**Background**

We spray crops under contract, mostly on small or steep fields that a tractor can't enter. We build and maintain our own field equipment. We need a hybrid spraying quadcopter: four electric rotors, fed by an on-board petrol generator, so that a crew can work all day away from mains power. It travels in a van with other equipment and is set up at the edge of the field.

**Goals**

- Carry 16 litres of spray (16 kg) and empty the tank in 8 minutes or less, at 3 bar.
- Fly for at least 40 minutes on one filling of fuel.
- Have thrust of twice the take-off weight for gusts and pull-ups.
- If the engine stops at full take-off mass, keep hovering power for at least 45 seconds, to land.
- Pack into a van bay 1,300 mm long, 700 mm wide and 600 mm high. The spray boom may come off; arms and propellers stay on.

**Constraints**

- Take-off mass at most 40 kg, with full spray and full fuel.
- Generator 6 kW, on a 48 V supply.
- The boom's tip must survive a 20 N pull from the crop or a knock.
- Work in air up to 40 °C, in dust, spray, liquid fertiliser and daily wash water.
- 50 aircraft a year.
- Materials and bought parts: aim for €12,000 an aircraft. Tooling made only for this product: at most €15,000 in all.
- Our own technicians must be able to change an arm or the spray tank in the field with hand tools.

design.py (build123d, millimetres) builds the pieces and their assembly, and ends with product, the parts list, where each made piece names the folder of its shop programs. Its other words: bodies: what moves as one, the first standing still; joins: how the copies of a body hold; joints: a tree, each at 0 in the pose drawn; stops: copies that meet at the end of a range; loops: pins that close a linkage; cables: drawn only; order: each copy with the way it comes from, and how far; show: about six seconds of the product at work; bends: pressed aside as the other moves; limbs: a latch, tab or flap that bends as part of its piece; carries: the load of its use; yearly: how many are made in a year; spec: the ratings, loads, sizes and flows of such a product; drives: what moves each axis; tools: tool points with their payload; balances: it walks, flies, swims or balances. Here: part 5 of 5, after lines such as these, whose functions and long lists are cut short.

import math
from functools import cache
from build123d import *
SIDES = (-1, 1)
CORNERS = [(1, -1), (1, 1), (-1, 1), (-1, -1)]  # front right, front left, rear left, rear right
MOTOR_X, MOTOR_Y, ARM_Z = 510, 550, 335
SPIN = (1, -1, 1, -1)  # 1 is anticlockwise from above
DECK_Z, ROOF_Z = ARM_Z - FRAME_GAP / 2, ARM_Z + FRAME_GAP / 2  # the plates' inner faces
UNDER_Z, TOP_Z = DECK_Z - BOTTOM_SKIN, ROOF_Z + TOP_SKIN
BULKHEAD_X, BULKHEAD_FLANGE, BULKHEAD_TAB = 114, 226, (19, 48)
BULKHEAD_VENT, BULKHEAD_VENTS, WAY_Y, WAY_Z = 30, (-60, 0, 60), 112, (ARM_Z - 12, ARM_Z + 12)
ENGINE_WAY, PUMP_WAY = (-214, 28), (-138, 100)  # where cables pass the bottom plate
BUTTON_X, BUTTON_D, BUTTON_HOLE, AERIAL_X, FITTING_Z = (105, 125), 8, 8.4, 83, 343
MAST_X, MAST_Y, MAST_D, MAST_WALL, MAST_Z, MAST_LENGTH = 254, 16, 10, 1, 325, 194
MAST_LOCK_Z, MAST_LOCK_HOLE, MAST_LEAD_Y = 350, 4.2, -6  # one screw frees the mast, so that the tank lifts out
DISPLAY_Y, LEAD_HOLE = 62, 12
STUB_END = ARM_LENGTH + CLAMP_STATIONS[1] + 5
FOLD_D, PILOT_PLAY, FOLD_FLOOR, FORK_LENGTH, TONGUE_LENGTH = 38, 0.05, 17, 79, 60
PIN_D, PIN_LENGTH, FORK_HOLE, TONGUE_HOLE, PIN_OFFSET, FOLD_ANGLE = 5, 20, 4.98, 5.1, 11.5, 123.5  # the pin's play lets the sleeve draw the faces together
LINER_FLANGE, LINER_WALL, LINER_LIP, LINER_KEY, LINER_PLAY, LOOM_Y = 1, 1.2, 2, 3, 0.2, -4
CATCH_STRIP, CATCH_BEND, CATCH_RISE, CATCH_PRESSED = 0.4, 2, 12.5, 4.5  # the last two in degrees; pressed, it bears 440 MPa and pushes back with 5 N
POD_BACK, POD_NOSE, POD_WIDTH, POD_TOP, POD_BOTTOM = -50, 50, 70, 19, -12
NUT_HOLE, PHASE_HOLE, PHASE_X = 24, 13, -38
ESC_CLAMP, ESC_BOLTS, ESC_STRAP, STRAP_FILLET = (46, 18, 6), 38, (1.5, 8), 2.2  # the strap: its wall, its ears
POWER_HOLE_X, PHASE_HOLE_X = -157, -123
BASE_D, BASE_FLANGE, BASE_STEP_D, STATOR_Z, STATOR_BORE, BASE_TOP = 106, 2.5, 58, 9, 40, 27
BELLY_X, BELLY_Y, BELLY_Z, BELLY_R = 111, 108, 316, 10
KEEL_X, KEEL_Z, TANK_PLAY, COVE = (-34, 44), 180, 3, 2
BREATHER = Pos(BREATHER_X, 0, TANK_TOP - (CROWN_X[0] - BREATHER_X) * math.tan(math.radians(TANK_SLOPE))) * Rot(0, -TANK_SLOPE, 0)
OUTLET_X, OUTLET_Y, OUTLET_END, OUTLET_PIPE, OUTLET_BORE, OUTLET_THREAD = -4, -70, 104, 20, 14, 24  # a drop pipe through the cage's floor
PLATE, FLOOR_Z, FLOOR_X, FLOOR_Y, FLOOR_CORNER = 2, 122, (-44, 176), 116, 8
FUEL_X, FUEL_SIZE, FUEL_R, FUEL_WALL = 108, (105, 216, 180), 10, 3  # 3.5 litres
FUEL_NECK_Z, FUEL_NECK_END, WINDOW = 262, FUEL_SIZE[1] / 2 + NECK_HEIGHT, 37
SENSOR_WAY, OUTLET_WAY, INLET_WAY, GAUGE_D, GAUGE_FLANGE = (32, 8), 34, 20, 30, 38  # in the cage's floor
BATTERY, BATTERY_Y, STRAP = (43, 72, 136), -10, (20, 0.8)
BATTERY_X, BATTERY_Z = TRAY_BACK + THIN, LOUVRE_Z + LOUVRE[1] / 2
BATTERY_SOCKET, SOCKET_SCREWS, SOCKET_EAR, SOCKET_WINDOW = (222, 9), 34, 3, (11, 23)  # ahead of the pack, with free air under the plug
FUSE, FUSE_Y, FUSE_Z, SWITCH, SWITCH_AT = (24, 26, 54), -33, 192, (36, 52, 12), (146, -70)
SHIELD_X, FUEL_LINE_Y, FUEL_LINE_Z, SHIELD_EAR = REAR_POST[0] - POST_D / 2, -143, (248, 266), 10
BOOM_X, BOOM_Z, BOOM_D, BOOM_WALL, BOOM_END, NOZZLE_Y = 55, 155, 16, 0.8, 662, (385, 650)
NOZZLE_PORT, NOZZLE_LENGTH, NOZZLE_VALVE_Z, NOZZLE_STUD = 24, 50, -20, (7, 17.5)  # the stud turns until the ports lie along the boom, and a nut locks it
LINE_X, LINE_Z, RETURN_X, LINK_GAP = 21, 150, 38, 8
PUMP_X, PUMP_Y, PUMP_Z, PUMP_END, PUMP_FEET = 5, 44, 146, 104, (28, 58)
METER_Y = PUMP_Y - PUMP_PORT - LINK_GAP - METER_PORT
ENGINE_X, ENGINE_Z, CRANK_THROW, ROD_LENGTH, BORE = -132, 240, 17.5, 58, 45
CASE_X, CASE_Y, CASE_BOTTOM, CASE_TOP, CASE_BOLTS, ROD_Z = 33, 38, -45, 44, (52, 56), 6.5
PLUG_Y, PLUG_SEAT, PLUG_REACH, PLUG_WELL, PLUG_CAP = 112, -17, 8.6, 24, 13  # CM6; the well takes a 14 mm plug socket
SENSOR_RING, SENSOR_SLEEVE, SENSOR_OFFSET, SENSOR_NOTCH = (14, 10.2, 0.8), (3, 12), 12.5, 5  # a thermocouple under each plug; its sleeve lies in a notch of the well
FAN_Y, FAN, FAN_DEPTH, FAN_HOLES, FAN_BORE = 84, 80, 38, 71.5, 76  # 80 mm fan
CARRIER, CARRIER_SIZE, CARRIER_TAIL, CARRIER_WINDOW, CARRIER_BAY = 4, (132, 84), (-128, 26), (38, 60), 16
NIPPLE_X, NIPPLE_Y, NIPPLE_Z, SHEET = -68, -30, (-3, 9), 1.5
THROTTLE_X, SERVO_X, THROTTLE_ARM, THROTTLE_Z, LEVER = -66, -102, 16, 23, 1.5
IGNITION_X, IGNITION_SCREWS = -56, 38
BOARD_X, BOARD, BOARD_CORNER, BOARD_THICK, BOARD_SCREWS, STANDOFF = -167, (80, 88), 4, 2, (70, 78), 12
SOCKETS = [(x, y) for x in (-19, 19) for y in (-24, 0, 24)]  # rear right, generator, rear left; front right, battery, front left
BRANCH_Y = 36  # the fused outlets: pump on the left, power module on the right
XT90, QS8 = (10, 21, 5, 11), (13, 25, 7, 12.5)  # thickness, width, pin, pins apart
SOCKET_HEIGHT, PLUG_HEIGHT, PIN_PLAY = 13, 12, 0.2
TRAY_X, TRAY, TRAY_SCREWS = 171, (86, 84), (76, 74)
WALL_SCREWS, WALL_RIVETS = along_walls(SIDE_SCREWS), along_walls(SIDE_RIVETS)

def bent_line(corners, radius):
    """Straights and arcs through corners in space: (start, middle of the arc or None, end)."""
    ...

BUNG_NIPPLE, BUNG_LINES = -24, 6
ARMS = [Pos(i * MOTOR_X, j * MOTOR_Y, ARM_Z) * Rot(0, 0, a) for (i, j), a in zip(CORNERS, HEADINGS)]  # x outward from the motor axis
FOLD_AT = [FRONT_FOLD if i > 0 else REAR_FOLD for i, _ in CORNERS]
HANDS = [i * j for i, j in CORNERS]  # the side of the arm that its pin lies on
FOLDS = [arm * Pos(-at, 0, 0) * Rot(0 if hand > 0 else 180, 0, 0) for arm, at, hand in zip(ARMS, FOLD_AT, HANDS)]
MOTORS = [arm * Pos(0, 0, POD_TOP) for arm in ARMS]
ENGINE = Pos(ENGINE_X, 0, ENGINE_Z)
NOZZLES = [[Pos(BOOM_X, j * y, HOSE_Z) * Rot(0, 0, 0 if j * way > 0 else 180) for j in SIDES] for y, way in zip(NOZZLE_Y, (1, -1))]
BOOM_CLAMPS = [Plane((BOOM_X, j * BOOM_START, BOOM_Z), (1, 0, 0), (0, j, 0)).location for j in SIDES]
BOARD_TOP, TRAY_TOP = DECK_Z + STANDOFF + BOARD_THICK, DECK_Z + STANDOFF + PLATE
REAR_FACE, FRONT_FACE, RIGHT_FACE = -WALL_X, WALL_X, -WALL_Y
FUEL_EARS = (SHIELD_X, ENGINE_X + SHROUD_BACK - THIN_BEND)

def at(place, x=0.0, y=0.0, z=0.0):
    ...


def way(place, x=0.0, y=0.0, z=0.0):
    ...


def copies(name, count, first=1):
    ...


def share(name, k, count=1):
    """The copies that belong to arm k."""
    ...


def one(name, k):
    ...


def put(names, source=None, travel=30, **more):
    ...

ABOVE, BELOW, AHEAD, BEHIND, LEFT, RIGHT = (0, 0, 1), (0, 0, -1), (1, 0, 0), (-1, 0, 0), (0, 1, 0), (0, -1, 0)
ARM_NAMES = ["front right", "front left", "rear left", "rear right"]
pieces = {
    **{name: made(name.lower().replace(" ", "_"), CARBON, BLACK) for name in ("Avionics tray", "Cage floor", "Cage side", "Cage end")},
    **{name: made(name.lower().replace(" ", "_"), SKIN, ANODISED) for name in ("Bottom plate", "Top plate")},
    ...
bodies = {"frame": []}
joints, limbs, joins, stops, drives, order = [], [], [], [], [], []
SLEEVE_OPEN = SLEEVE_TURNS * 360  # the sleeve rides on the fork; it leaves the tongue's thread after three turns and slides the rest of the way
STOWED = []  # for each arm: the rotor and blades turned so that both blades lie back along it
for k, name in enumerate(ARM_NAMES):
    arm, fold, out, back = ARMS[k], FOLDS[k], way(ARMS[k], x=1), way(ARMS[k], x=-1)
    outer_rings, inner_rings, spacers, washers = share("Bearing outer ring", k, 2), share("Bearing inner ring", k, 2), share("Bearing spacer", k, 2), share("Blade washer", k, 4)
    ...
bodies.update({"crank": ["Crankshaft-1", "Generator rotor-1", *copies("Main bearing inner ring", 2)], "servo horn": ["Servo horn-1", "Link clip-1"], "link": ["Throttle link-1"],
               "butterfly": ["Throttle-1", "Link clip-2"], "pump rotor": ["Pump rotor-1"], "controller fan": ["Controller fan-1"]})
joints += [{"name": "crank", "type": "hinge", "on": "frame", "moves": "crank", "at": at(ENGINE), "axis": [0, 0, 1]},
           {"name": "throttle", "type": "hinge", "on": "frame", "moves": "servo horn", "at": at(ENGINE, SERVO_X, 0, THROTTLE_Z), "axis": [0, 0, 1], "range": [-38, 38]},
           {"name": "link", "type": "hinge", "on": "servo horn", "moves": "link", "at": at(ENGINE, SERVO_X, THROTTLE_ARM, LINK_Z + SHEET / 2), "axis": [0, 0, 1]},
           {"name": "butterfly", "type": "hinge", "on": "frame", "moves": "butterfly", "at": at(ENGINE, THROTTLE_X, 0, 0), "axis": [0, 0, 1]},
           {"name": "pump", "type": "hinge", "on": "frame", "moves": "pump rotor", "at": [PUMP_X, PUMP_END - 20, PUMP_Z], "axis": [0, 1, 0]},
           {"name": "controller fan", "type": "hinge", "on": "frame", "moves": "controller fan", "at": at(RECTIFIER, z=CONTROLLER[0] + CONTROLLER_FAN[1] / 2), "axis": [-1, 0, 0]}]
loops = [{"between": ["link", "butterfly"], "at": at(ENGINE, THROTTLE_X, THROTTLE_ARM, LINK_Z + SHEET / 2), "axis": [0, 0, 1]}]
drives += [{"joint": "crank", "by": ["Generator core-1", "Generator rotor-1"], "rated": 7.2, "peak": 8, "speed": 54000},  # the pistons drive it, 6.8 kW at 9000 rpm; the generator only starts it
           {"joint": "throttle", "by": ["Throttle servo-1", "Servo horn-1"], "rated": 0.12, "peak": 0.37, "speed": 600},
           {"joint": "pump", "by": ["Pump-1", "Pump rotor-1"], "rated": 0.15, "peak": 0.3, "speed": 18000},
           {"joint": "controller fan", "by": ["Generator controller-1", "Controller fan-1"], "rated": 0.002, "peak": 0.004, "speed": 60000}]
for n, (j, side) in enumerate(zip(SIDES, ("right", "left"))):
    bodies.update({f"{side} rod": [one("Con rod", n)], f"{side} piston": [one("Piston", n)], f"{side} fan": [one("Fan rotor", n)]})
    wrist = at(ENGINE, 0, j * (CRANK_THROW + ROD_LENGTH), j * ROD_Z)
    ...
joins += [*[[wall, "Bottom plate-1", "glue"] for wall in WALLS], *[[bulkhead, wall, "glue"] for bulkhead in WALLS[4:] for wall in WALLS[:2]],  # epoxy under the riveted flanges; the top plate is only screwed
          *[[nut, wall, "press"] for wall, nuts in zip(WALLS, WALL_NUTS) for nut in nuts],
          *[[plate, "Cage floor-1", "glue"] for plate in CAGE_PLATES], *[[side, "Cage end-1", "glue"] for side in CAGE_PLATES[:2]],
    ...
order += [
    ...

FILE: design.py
    {"group": "pump set", "steps": [put(["Pump-1", "Pump rotor-1"]), *[put(name, RIGHT) for name in ("Link hose-1", "Flow meter-1", "Link hose-2", "Splitter-1")]]},
    *[{"group": f"cage side {n + 1}", "steps": [put(one("Cage side", n)), put(one("Boom clamp", n), (0, j, 0)), put(share("Boom clamp screw", n, 2), (0, -j, 0)),
                                                put(one("Fuel pad", n), (0, -j, 0))]} for n, j in enumerate(SIDES)],
    {"group": "cage end", "steps": [put("Cage end-1"), put(copies("Fuel pad", 2, 3), BEHIND)]},
    {"group": "cage sides", "steps": [put("@cage side 1"), put(["Boom spar-1", "Cage tie-1"], LEFT), put(["Spar sleeve-1", "Tie sleeve-1"], LEFT, 180),
                                      put("@cage side 2", LEFT), put("Tie screw-1", RIGHT), put("Tie screw-2", LEFT)]},
    {"group": "fuel tank", "steps": [put("Fuel tank-1"), put("Fuel neck-1", RIGHT), put("Fuel neck-2", ABOVE), put("Fuel cap-1", ABOVE)]},
    {"group": "cage", "steps": [
        put("Cage floor-1"), put("Floor grommet-1", ABOVE), put("Fuel gauge-1", BELOW), put("@pump set", ABOVE), put(copies("Pump screw", 6), BELOW), put("@cage sides", ABOVE), put("@cage end", ABOVE),
        put("@fuel tank", ABOVE, 200), put("Fuel bung-1", RIGHT), put("Battery tray-1", AHEAD)]},
    {"group": "tank", "steps": [put("Spray tank-1"), put(copies("Tank insert", 4), BELOW), put("Tank outlet-1", BELOW), *[put(name, way(BREATHER, z=1)) for name in ("Breather neck-1", "Breather cap-1")],
                                put("Filler neck-1", ABOVE), put("Filler cap-1", ABOVE)]},

    put("Bottom plate-1"), put(["@wall 5", "@wall 6"], ABOVE), put("@wall 1", RIGHT), put("@wall 2", LEFT), put(["@wall 3", "@wall 4"], ABOVE), put(copies("Wall rivet", len(WALL_RIVETS)), BELOW, 10),
    put(["Aerial-1", "Start button-1", "Kill button-1"], RIGHT), put(["Aerial nut-1", "Button nut-1"], path=[[0, 28, 0], [0, 0, 60]]),
    put("Button nut-2", path=[[0, 28, 0], [15, 0, 0], [0, 0, 60]]),
    put([*copies("Standoff", 8), *copies("Engine grommet", 2), "Lead grommet-1", "Battery switch-1"], ABOVE, 70), put(copies("Standoff screw", 8), BELOW),
    put("Battery socket-1", BELOW), put(copies("Socket screw", 2), BELOW), put(copies("Socket nut", 2), ABOVE, 70),
    put(copies("Front post", 2) + copies("Rear post", 2), BELOW), put(copies("Post screw", 2), ABOVE, 70),
    *[put(one("Post screw", 2 + n), path=[[0, 0, 12], [0, -20 * j, 0], [0, 0, 60]]) for n, j in enumerate(SIDES)],
    put(copies("Lower clamp", 4), ABOVE, 70), put(copies("Skid seat", 8), BELOW), put(copies("Seat screw", 16), BELOW, 60),
    put(["@skid 1", "@skid 2"], BELOW, 40), put(copies("Skid cap", 8), BELOW, 330), put(copies("Skid screw", 16), BELOW, 330),
    put("@shield", BEHIND), put(copies("Shield screw", 4), BEHIND), put("Roof pad-1", BELOW, 330), put("@cage", BELOW, 330), put(copies("Post screw", 4, 5), BELOW, 130),
    put("@generator", BELOW, 330), put(copies("Mount washer", 4), ABOVE, 120), put(copies("Upper mount screw", 4), ABOVE, 120),
    put(["@board", "Avionics tray-1"], ABOVE, 70), put(copies("Standoff screw", 8, 9), ABOVE, 70),
    put(["Flight controller-1", "Power module-1", "Receiver-1", *copies("Power plug", 4), *copies("Main plug", 2)], ABOVE, 70),
    put([f"@{name} arm" for name in ARM_NAMES], ABOVE, 70), put(copies("Upper clamp", 4), ABOVE, 70), put(copies("Clamp screw", 16), ABOVE, 90),
    put("Top plate-1", ABOVE, 60), put(copies("Root screw", 4) + copies("Top screw", 16) + copies("Wall screw", len(WALL_SCREWS)), ABOVE, 60),
    put("Tank pad-1", ABOVE, 60), put("@tank", ABOVE, 320), put(copies("Frame post", 4), BELOW, 70), put(copies("Tank washer", 4), BELOW, 20), put(copies("Tank bolt", 4), BELOW, 75),
    put("Strainer-1", BELOW), put("Suction hose-1", in_place="threaded"),
    put("@right boom", RIGHT, 70), put("@left boom", LEFT, 70), put("Boom pinch screw-1", way(BOOM_CLAMPS[0], y=1), 25), put("Boom pinch screw-2", way(BOOM_CLAMPS[1], y=1), 25),
    put(["Right feed hose-1", "Left feed hose-1"], in_place="threaded"),  # like the boom hoses, they are bent and pushed into their ports
    put("Mast-1", ABOVE, 45), put("Mast lock screw-1", AHEAD), put("Satellite antenna-1", ABOVE),
    put("@battery", AHEAD, 80), put("Battery strap-1", in_place="threaded"), put("Battery plug-1", BELOW, 40),
    put([f"@{name} propeller" for name in ARM_NAMES], ABOVE), put(copies("Hub screw", 16), ABOVE)]


def lead(d, finish, corners, body=lambda point: "frame"):
    """A cable along straights, with bends of a little over three diameters' radius."""
    through = []
    for start, middle, end in bent_line(corners, 3.2 * d):
        if middle is None:
            along = [round(v, 4) for v in (end - start).normalized()]
            ends = [start, end] if (end - start).length > 1 else [start]
            through += [[body(p), [round(v, 2) for v in p], along] for p in ends]
    return {"d": d, "finish": finish, "through": through}


def arm_lead(k, d, finish, inside, z, rise):
    """From the frame along arm k, through its fold and up into its speed controller. The leads lie one above the other, along the hinge pin, so that all bend alike."""
    arm, hinge, y, x = ARMS[k], Vector(at(FOLDS[k])), LOOM_Y * HANDS[k], POWER_HOLE_X + rise[0]
    corners = [*inside, at(arm, POWER_HOLE_X - 90, y, z), at(arm, POWER_HOLE_X - 40, rise[1], z), at(arm, x, rise[1], z), at(arm, x, rise[1], ESC_CLAMP[1])]
    cable = lead(d, finish, corners, lambda p: f"{ARM_NAMES[k]} arm" if (p - hinge).dot(Vector(way(arm, x=1))) > 0 else "frame")
    n = [p[0] for p in cable["through"]].index(f"{ARM_NAMES[k]} arm")
    cable["through"][n:n] = [[body, at(arm, end - FOLD_AT[k], y, z), way(arm, x=1)] for end, body in ((-FORK_LENGTH, "frame"), (TONGUE_LENGTH, f"{ARM_NAMES[k]} arm"))]
    return cable


def channel(j, level, u, v):
    """From the nose to the tail, between the tank's belly and a side wall, through the lower (0) or upper (1) grommets; u and v from their middle."""
    return [(i * CHANNEL_X, j * (WAY_Y + u), WAY_Z[level] + v) for i in (1, -1)]


# Rails. 48 V (44.4 to 50), 135 A: generator winding > three 8 AWG phases > generator controller > 6 AWG pair, QS8 plug > board.
#   6.8 kW at the crank give 6.1 kW on the bus (92 % and 98 %); hover at 40 kg takes 5.5 kW, and pump, fans, ignition and avionics 0.3 at most.
#   The battery lies straight on the bus: 200 A fuse > anti-spark plug > battery switch > 8 AWG pair > board; alone it hovers the craft for a minute.
#   The switch conducts both ways, so the pack takes every load drop until the throttle has closed: 135 A for 0.13 s is 5 mAh, and lifts the bus 4 V across 30 mOhm.
#   The generator controller holds the bus at 49 V (4.08 V a cell) or lower, so that the steady charge, which the switch reports, stays under 10 A: the peak is 53 V, on 60 V parts.
#   The speed controllers let the rotors coast; they are set not to brake. The switch also reads the pack's thermistor, by the plug's signal pins.
#   Full thrust takes 4 x 79 A for some seconds: 135 A from the generator, behind its 150 A fuse, and 181 A from the battery (55C of its 75C).
#   Board > 100 A fuse > XT90 plug > 10 AWG pair > speed controller (29 A in hover; it limits its input to 85 A, its phases to 120 A) > three 10 AWG phases > motor, four times.
#   Board > 3.15 A fuse > pump with its own driver (1.3 A); board > 1 A fuse > power module. Power wires are thin-wall ETFE, 200 C.
# 5 V 3 A: power module > flight controller > receiver, satellite antenna, flow meter, fuel gauge, and a signal lead to each speed controller and the pump.
# From the generator controller: 48 V 2.1 A and a speed signal to each cylinder's fan, 12 V to its own, 8 V to the ignition, 5 V to throttle servo and display;
#   it reads the crank's Hall sensor and both head sensors. Each fan follows its own head, and runs at full speed from 190 C or if the sensor fails;
#   from 240 C the governor takes the throttle back, the battery makes up the rest, and the pilot is told to land.
# CAN joins the flight controller to generator controller and battery switch: the pilot runs, idles and stops the engine by radio, and is told its state, the fuel and the charge.
# One pole of the kill button breaks the ignition's supply, the other the battery switch's gate supply, so that no source feeds the drives; the plug isolates the pack.
# A thin lead is drawn as one cable for all its cores. Each arm's leads run in a braided sleeve, 13 x 6, through the fold's liners; the fold draws 33 mm of their 40 mm of slack in the frame;
#   sleeves, slack, ties and the small plugs at the units are left out
RED, DARK, GREY, ORANGE, PALE = "red rubber", "black rubber", "grey rubber", "#d2481e rubber", "#ecebe4 rubber"
PLUG_Z, PLUG_END = BOARD_TOP + SOCKET_HEIGHT + PLUG_HEIGHT / 2, SOCKETS[-1][1] + XT90[1] / 2
PLUG_X = [BOARD_X + SOCKETS[n][0] for n in (0, -1)]
FC_X, FC_TOP, CHANNEL_X = TRAY_X - 16, TRAY_TOP + 15, BULKHEAD_X + 20
POWER_LOOM, SIGNAL_LOOM = (-3.6, 1), 4.6  # heights in an arm
cables = []
for k, (i, j) in enumerate(CORNERS):
    y = LOOM_Y * HANDS[k]
    for side, finish, z in zip(SIDES, (RED, DARK), POWER_LOOM):
        x = PLUG_X[i > 0] + 2.4 * side
        if i > 0:
            inside = [(x, j * PLUG_END, PLUG_Z), (x, j * 60, PLUG_Z), *channel(j, 1, -0.5, 2.3 * side)[::-1], (CHANNEL_X, j * 36, WAY_Z[1] + 2.3 * side), at(ARMS[k], -STUB_END - 22, y, z + 6), at(ARMS[k], -STUB_END + 8, y, z)]
        else:
            inside = [(x, j * PLUG_END, PLUG_Z - 2), (x, j * (PLUG_END + 7), PLUG_Z - 2), at(ARMS[k], -STUB_END - 4, y, z)]
        cables.append(arm_lead(k, 4.5, finish, inside, z, (0.3 - 2.3 * side, -1.2)))
    if i > 0:
        inside = [(FC_X + 15, j * 31, FC_TOP - 3), at(ARMS[k], -STUB_END - 16, y, SIGNAL_LOOM)]
    else:
        inside = [(FC_X - 14, j * 31, FC_TOP - 3), (FC_X - 14, j * 60, FC_TOP - 3), *(channel(j, 1, 3.6, -1) if j < 0 else channel(j, 0, 0, -3)), (-CHANNEL_X, j * 46, DECK_Z + 42),
                  at(ARMS[k], -STUB_END - 20, y, SIGNAL_LOOM)]
    cables.append(arm_lead(k, 2.5, GREY, inside, SIGNAL_LOOM, (0, 2.8)))
    cables += [lead(3.2, DARK, [at(ARMS[k], *p) for p in ((PHASE_HOLE_X, y, ESC_CLAMP[1]), (PHASE_HOLE_X, y, -2), (PHASE_X, y, -2), (PHASE_X, y, POD_TOP + STATOR_Z - 3.5))],
                    lambda p: f"{ARM_NAMES[k]} arm") for y in (-3.3, 0, 3.3)]
PACK_FACE, PLUG_FOOT = BATTERY_X + BATTERY[0], UNDER_Z - SOCKET_HEIGHT - PLUG_HEIGHT
LOOP_X = PACK_FACE + 19
cables.append(lead(5.5, ORANGE, [(PACK_FACE, FUSE_Y, FUSE_Z + FUSE[2] + 20), (LOOP_X, FUSE_Y, FUSE_Z + FUSE[2] + 20), (LOOP_X, FUSE_Y, FUSE_Z + FUSE[2])]))
for side, finish in zip(SIDES, (RED, DARK)):  # the pack's leads hang in loops, so that the plug pulls down
    y, turn, (_, aside, level) = BATTERY_SOCKET[1] + side * QS8[3] / 2, SWITCH_AT[0] - 5 * side, channel(-1, 0, 2, 2.9 * side)[0]
    start = [(LOOP_X, FUSE_Y, FUSE_Z), (LOOP_X, FUSE_Y, BATTERY_Z + 12)] if side < 0 else [(PACK_FACE, y, BATTERY_Z + 12)]
    cables += [lead(5.5, ORANGE, [*start, (LOOP_X, y, BATTERY_Z + 12), (BATTERY_SOCKET[0], y, PLUG_FOOT)]),
               lead(5.5, finish, [(BATTERY_SOCKET[0] - QS8[2] / 2, y, DECK_Z + 3.5), (turn, y, DECK_Z + 3.5), (turn, SWITCH_AT[1] + SWITCH[1] / 2, DECK_Z + 6)]),
               lead(5.5, finish, [(turn, SWITCH_AT[1] - SWITCH[1] / 2, DECK_Z + 6), (turn, aside, level), (-150, aside, level),
                                  (-150, -75, PLUG_Z + 3 * side), (-174, -42, PLUG_Z + 3 * side), (-174, side * 4, PLUG_Z + 3 * side), (PLUG_X[1] - QS8[0] / 2, side * 4, PLUG_Z + 3 * side)]),
               lead(7, finish, [(REAR_FACE, side * 5, PLUG_Z - 2), (PLUG_X[0] - QS8[0] / 2, side * 5, PLUG_Z - 2)])]
for u, v in ((-2.7, 0), (0, 4.6), (2.7, 0)):
    rise = (ENGINE_WAY[0] + u, ENGINE_WAY[1] + v)
    cables.append(lead(5, DARK, [at(ENGINE, -46 + u, v - 1.5, -57), at(ENGINE, -46 + u, v - 1.5, -28 + 2 * u), (*rise, ENGINE_Z - 28 + 2 * u), (*rise, ARM_Z + 2 * u), (REAR_FACE, 21, ARM_Z + 2 * u)]))


def engine_lead(start, j, u, v, d=2):
    """A thin lead from the engine up through the bottom plate to the generator controller."""
    x, y = ENGINE_WAY[0] + u, j * (ENGINE_WAY[1] + v)
    return lead(d, GREY, [*[at(ENGINE, *p) for p in start], (x, y, ENGINE_Z + start[-1][2]), (x, y, ARM_Z + u), (REAR_FACE, j * 16, ARM_Z + u)])


OVER_CARRIER, BUNG_END, KEEL_SIDE = CASE_TOP + CARRIER, FUEL_X + BUNG_NIPPLE, BELLY_Y + 5
cables += [engine_lead([(53, j * 47, FAN / 2), *[(x, j * y, OVER_CARRIER + 3) for x, y in ((53, 47), (-68, 47), (-68, 26))]], j, 0, -5.5, 2.5) for j in SIDES]  # fans
cables += [engine_lead([(x, j * y, -SENSOR_OFFSET) for x, y in ((PLUG_SEAT - SENSOR_SLEEVE[1], PLUG_Y), (-46, PLUG_Y), (-46, 23))], j, -4, -5) for j in SIDES]  # head sensors
cables += [engine_lead([(SERVO_X, -6, OVER_CARRIER + 6), (SERVO_X, -16, OVER_CARRIER + 6)], -1, -3, -2), engine_lead([(IGNITION_X - 12, -15, OVER_CARRIER + 7)], -1, 3, 0),
           engine_lead([(-CASE_X, -26, 22)], -1, 0, 4)]  # servo, ignition; Hall sensor
cables += [lead(4, DARK, [at(ENGINE, x, j * y, z) for x, y, z in ((IGNITION_X + 15, 9, 57), (-26, 9, 57), (-26, 96, 57), (-58, PLUG_Y, 50), (-58, PLUG_Y, 24))]) for j in SIDES]
# Fuel, in FKM hose: feed and return run through grommets in heat shield and shroud and behind the plug cap, 50 mm and more above the exhaust
cables += [lead(d, finish, [(BUNG_END, FUEL_LINE_Y, FUEL_NECK_Z + side * BUNG_LINES), (FUEL_EARS[0] + 14, FUEL_LINE_Y, z), (ENGINE_X - 94, FUEL_LINE_Y, z), at(ENGINE, -94, -95, z - ENGINE_Z - 4),
                            at(ENGINE, NIPPLE_X, -60, nipple), at(ENGINE, NIPPLE_X, NIPPLE_Y, nipple)])
           for d, finish, side, z, nipple in zip((5, 4), (PALE, DARK), SIDES, FUEL_LINE_Z, NIPPLE_Z)]
cables += [
    lead(5, PALE, [(FUEL_X, -FUEL_NECK_END, FUEL_NECK_Z - 6), (FUEL_X, -60, FUEL_NECK_Z - 6), (FUEL_X, -30, FLOOR_Z + 8)]),  # pickup and roof vent, in the tank
    lead(3, PALE, [(FUEL_X + 5, -FUEL_NECK_END, FUEL_NECK_Z), (FUEL_X + 5, -90, FUEL_NECK_Z), (FUEL_X + 5, -80, FLOOR_Z + FUEL_SIZE[2] - FUEL_WALL - 2)]),
    lead(3.5, DARK, [(BOARD_X, BRANCH_Y, BOARD_TOP), (BOARD_X, BRANCH_Y, 352), (-146, 72, 352), (PUMP_WAY[0] - 1.6, PUMP_WAY[1], 334), (PUMP_WAY[0] - 1.6, PUMP_WAY[1], 296), (-70, KEEL_SIDE, 296),
                     (PUMP_X, KEEL_SIDE, 296), (PUMP_X, KEEL_SIDE, 167), (PUMP_X, PUMP_Y + 22, 167)]),  # pump
    lead(2.5, GREY, [(FC_X - 8, 31, FC_TOP - 3), (FC_X - 8, 60, FC_TOP - 3), *channel(1, 0, 3.6, 1.5), (PUMP_WAY[0] + 1.6, PUMP_WAY[1], WAY_Z[0]), (PUMP_WAY[0] + 1.6, PUMP_WAY[1], 300), (-70, KEEL_SIDE, 300),
                     (RETURN_X, KEEL_SIDE, 300), (RETURN_X, KEEL_SIDE, 175), (RETURN_X, METER_Y, 175), (LINE_X + 7, METER_Y, LINE_Z + 14)]),  # flow meter
    lead(2, GREY, [(LINE_X, METER_Y + 9, LINE_Z + 13), (LINE_X, PUMP_Y - 14, LINE_Z + 13)]),  # the same lead goes on to the pump with its signal
    lead(2, GREY, [(RETURN_X, 22, 175), (*SENSOR_WAY, 173), (*SENSOR_WAY, FLOOR_Z - 9), (FUEL_X - GAUGE_FLANGE / 2, 0, FLOOR_Z - 7)]),  # its branch to the fuel gauge
    lead(2, GREY, [(BUTTON_X[1], RIGHT_FACE + 9, FITTING_Z), (BUTTON_X[1] + 2, -100, FITTING_Z), (SWITCH_AT[0], -88, 340), (SWITCH_AT[0], -88, DECK_Z + SWITCH[2])]),  # kill button to battery switch
    lead(2, GREY, [(FC_X - 2, -31, FC_TOP - 3), (FC_X - 2, -60, FC_TOP - 3), (FC_X - 2, -60, DECK_Z + SWITCH[2])]),  # CAN to the battery switch
    lead(2, GREY, [(CHANNEL_X, -31, FC_TOP - 3), *channel(-1, 1, 3.6, -3.4), (-CHANNEL_X, -16, 350), (-200, -16, 350), (-225, -16, 341), (REAR_FACE, -16, 341)]),  # and to the generator controller
    lead(3.5, RED, [(BOARD_X, -BRANCH_Y, BOARD_TOP), (BOARD_X, -BRANCH_Y, 355), (-CHANNEL_X + 3, 0, 355), (-CHANNEL_X + 3, 50, 355), *channel(1, 0, 0, 1.5)[::-1], (CHANNEL_X, 16, 352), (TRAY_X + 29, 16, 352),
                    (TRAY_X + 29, 16, TRAY_TOP + 12)]),  # power module
    *[lead(1.4, finish, [(TRAY_X + 16, j * 16 + v, TRAY_TOP + 5), (FC_X + 24, j * 16 + v, TRAY_TOP + 5)]) for j in SIDES for v, finish in ((-2, DARK), (0, RED), (2, PALE))],
    lead(2, DARK, [(TRAY_X + 29, -16, TRAY_TOP + 10), (TRAY_X + 29, -16, 355), (CHANNEL_X, -30, 355), channel(-1, 1, 3.6, 1.5)[0], (AERIAL_X + 12, -WAY_Y - 3.6, WAY_Z[1] + 1.5), (AERIAL_X, RIGHT_FACE + 8, FITTING_Z)]),
    *[lead(2, GREY, [(x, RIGHT_FACE + 9, FITTING_Z), (x - 3, -WAY_Y - 3.6, WAY_Z[1] + v), channel(-1, 1, 3.6, v)[1], (-CHANNEL_X, -12, 350 + v), (-200, -12, 350 + v), (-225, -12, 343), (REAR_FACE, -12, 343)])
      for x, v in zip(BUTTON_X, (1.5, 3.8))],
    lead(2, GREY, [(FRONT_FACE, DISPLAY_Y, ARM_Z), (231, DISPLAY_Y, ARM_Z), (234, 42, 352), (234, 26, 352), (CHANNEL_X, 26, 347), *channel(1, 0, 3.6, -1.5), (-CHANNEL_X, 12, 351), (-200, 12, 351),
                   (-225, 12, 343), (REAR_FACE, 12, 343)]),  # display
    lead(2, DARK, [(MAST_X + 18, MAST_Y + 18, 514), (MAST_X + 26, MAST_Y + 26, 499), (MAST_X + 14, MAST_Y + 14, 494), (MAST_X + 5, MAST_Y + 4, 497), (MAST_X + 6.2, MAST_Y, 385), (MAST_X + 4, MAST_LEAD_Y, 366),
                   (MAST_X + 4, MAST_LEAD_Y, ARM_Z), (228, MAST_LEAD_Y, ARM_Z), (216, 0, 346), (FC_X + 10, 0, 346), (FC_X + 10, 0, FC_TOP)])]  # satellite antenna

ROTORS_RUN = {f"{name} rotor": 1440 * spin for name, spin in zip(ARM_NAMES, SPIN)}
PARKED = {joint: value + ROTORS_RUN.get(joint, 0) for stowed in STOWED for joint, value in stowed.items()}
BLADES_OUT = [{f"{name} rotor": PARKED[f"{name} rotor"] + 180 * hand} for name, hand in zip(ARM_NAMES, HANDS)]  # both blades point away from the fold
product = {
    "name": "Hybrid crop-spraying quadcopter, 16 L",
    "yearly": 50,
    "pieces": pieces, "bodies": bodies, "joins": joins, "joints": joints, "limbs": limbs, "stops": stops, "loops": loops, "drives": drives, "cables": cables, "order": order,
    "tools": [{"on": "Spray tank-1", "at": [20, 0, 390], "payload_kg": 16}],
    "carries": [{"on": ["Spray tank-1"], "newtons": 157}, {"on": ["Fuel tank-1"], "newtons": 26}],
    "bends": [["Arm clip-1", "Front arm tube-2"], ["Arm clip-2", "Front arm tube-1"]],
    "balances": True,
    "show": [{"move": {"crank": 720, "throttle": -30}, "seconds": 0.5},
             {"move": {**ROTORS_RUN, "crank": 3600, "throttle": 30, "pump": 2160, "right fan": 1440, "left fan": 1440, "controller fan": 1440}, "seconds": 2.8, "steady": True},
             {"move": {f"{name} catch": CATCH_PRESSED for name in ARM_NAMES}, "seconds": 0.2},
             {"move": {**PARKED, **BLADES_OUT[2], **BLADES_OUT[3], **{f"{name} lock": SLEEVE_OPEN for name in ARM_NAMES}, "throttle": 0}, "seconds": 0.9},
             {"move": {f"{name} fold": FOLD_ANGLE for name in ARM_NAMES[:2]}, "seconds": 0.9},
             {"move": {**BLADES_OUT[0], **BLADES_OUT[1]}, "seconds": 0.5},
             {"move": {f"{name} fold": FOLD_ANGLE for name in ARM_NAMES[2:]}, "seconds": 0.9}],
    "spec": {"grams": 21400, "volts": 48, "watts": 6000,
             "flows": [{"of": "water", "bar": 3, "in": [OUTLET_X, OUTLET_Y, KEEL_Z - 2], "out": at(nozzle, z=-NOZZLE_LENGTH - 3), "bore": 4} for nozzle in NOZZLES[1]],
             "loads": [*[{"on": one("Motor mount", k), "newtons": 196, "way": [0, 0, 1], "at": at(MOTORS[k])} for k in range(4)],  # a motor's full thrust, twice its share of the take-off weight
                       {"on": "Boom-1", "newtons": 20, "way": [-1, 0, 0], "at": [BOOM_X, -BOOM_END, BOOM_Z]}]},  # the crop, or a knock
}
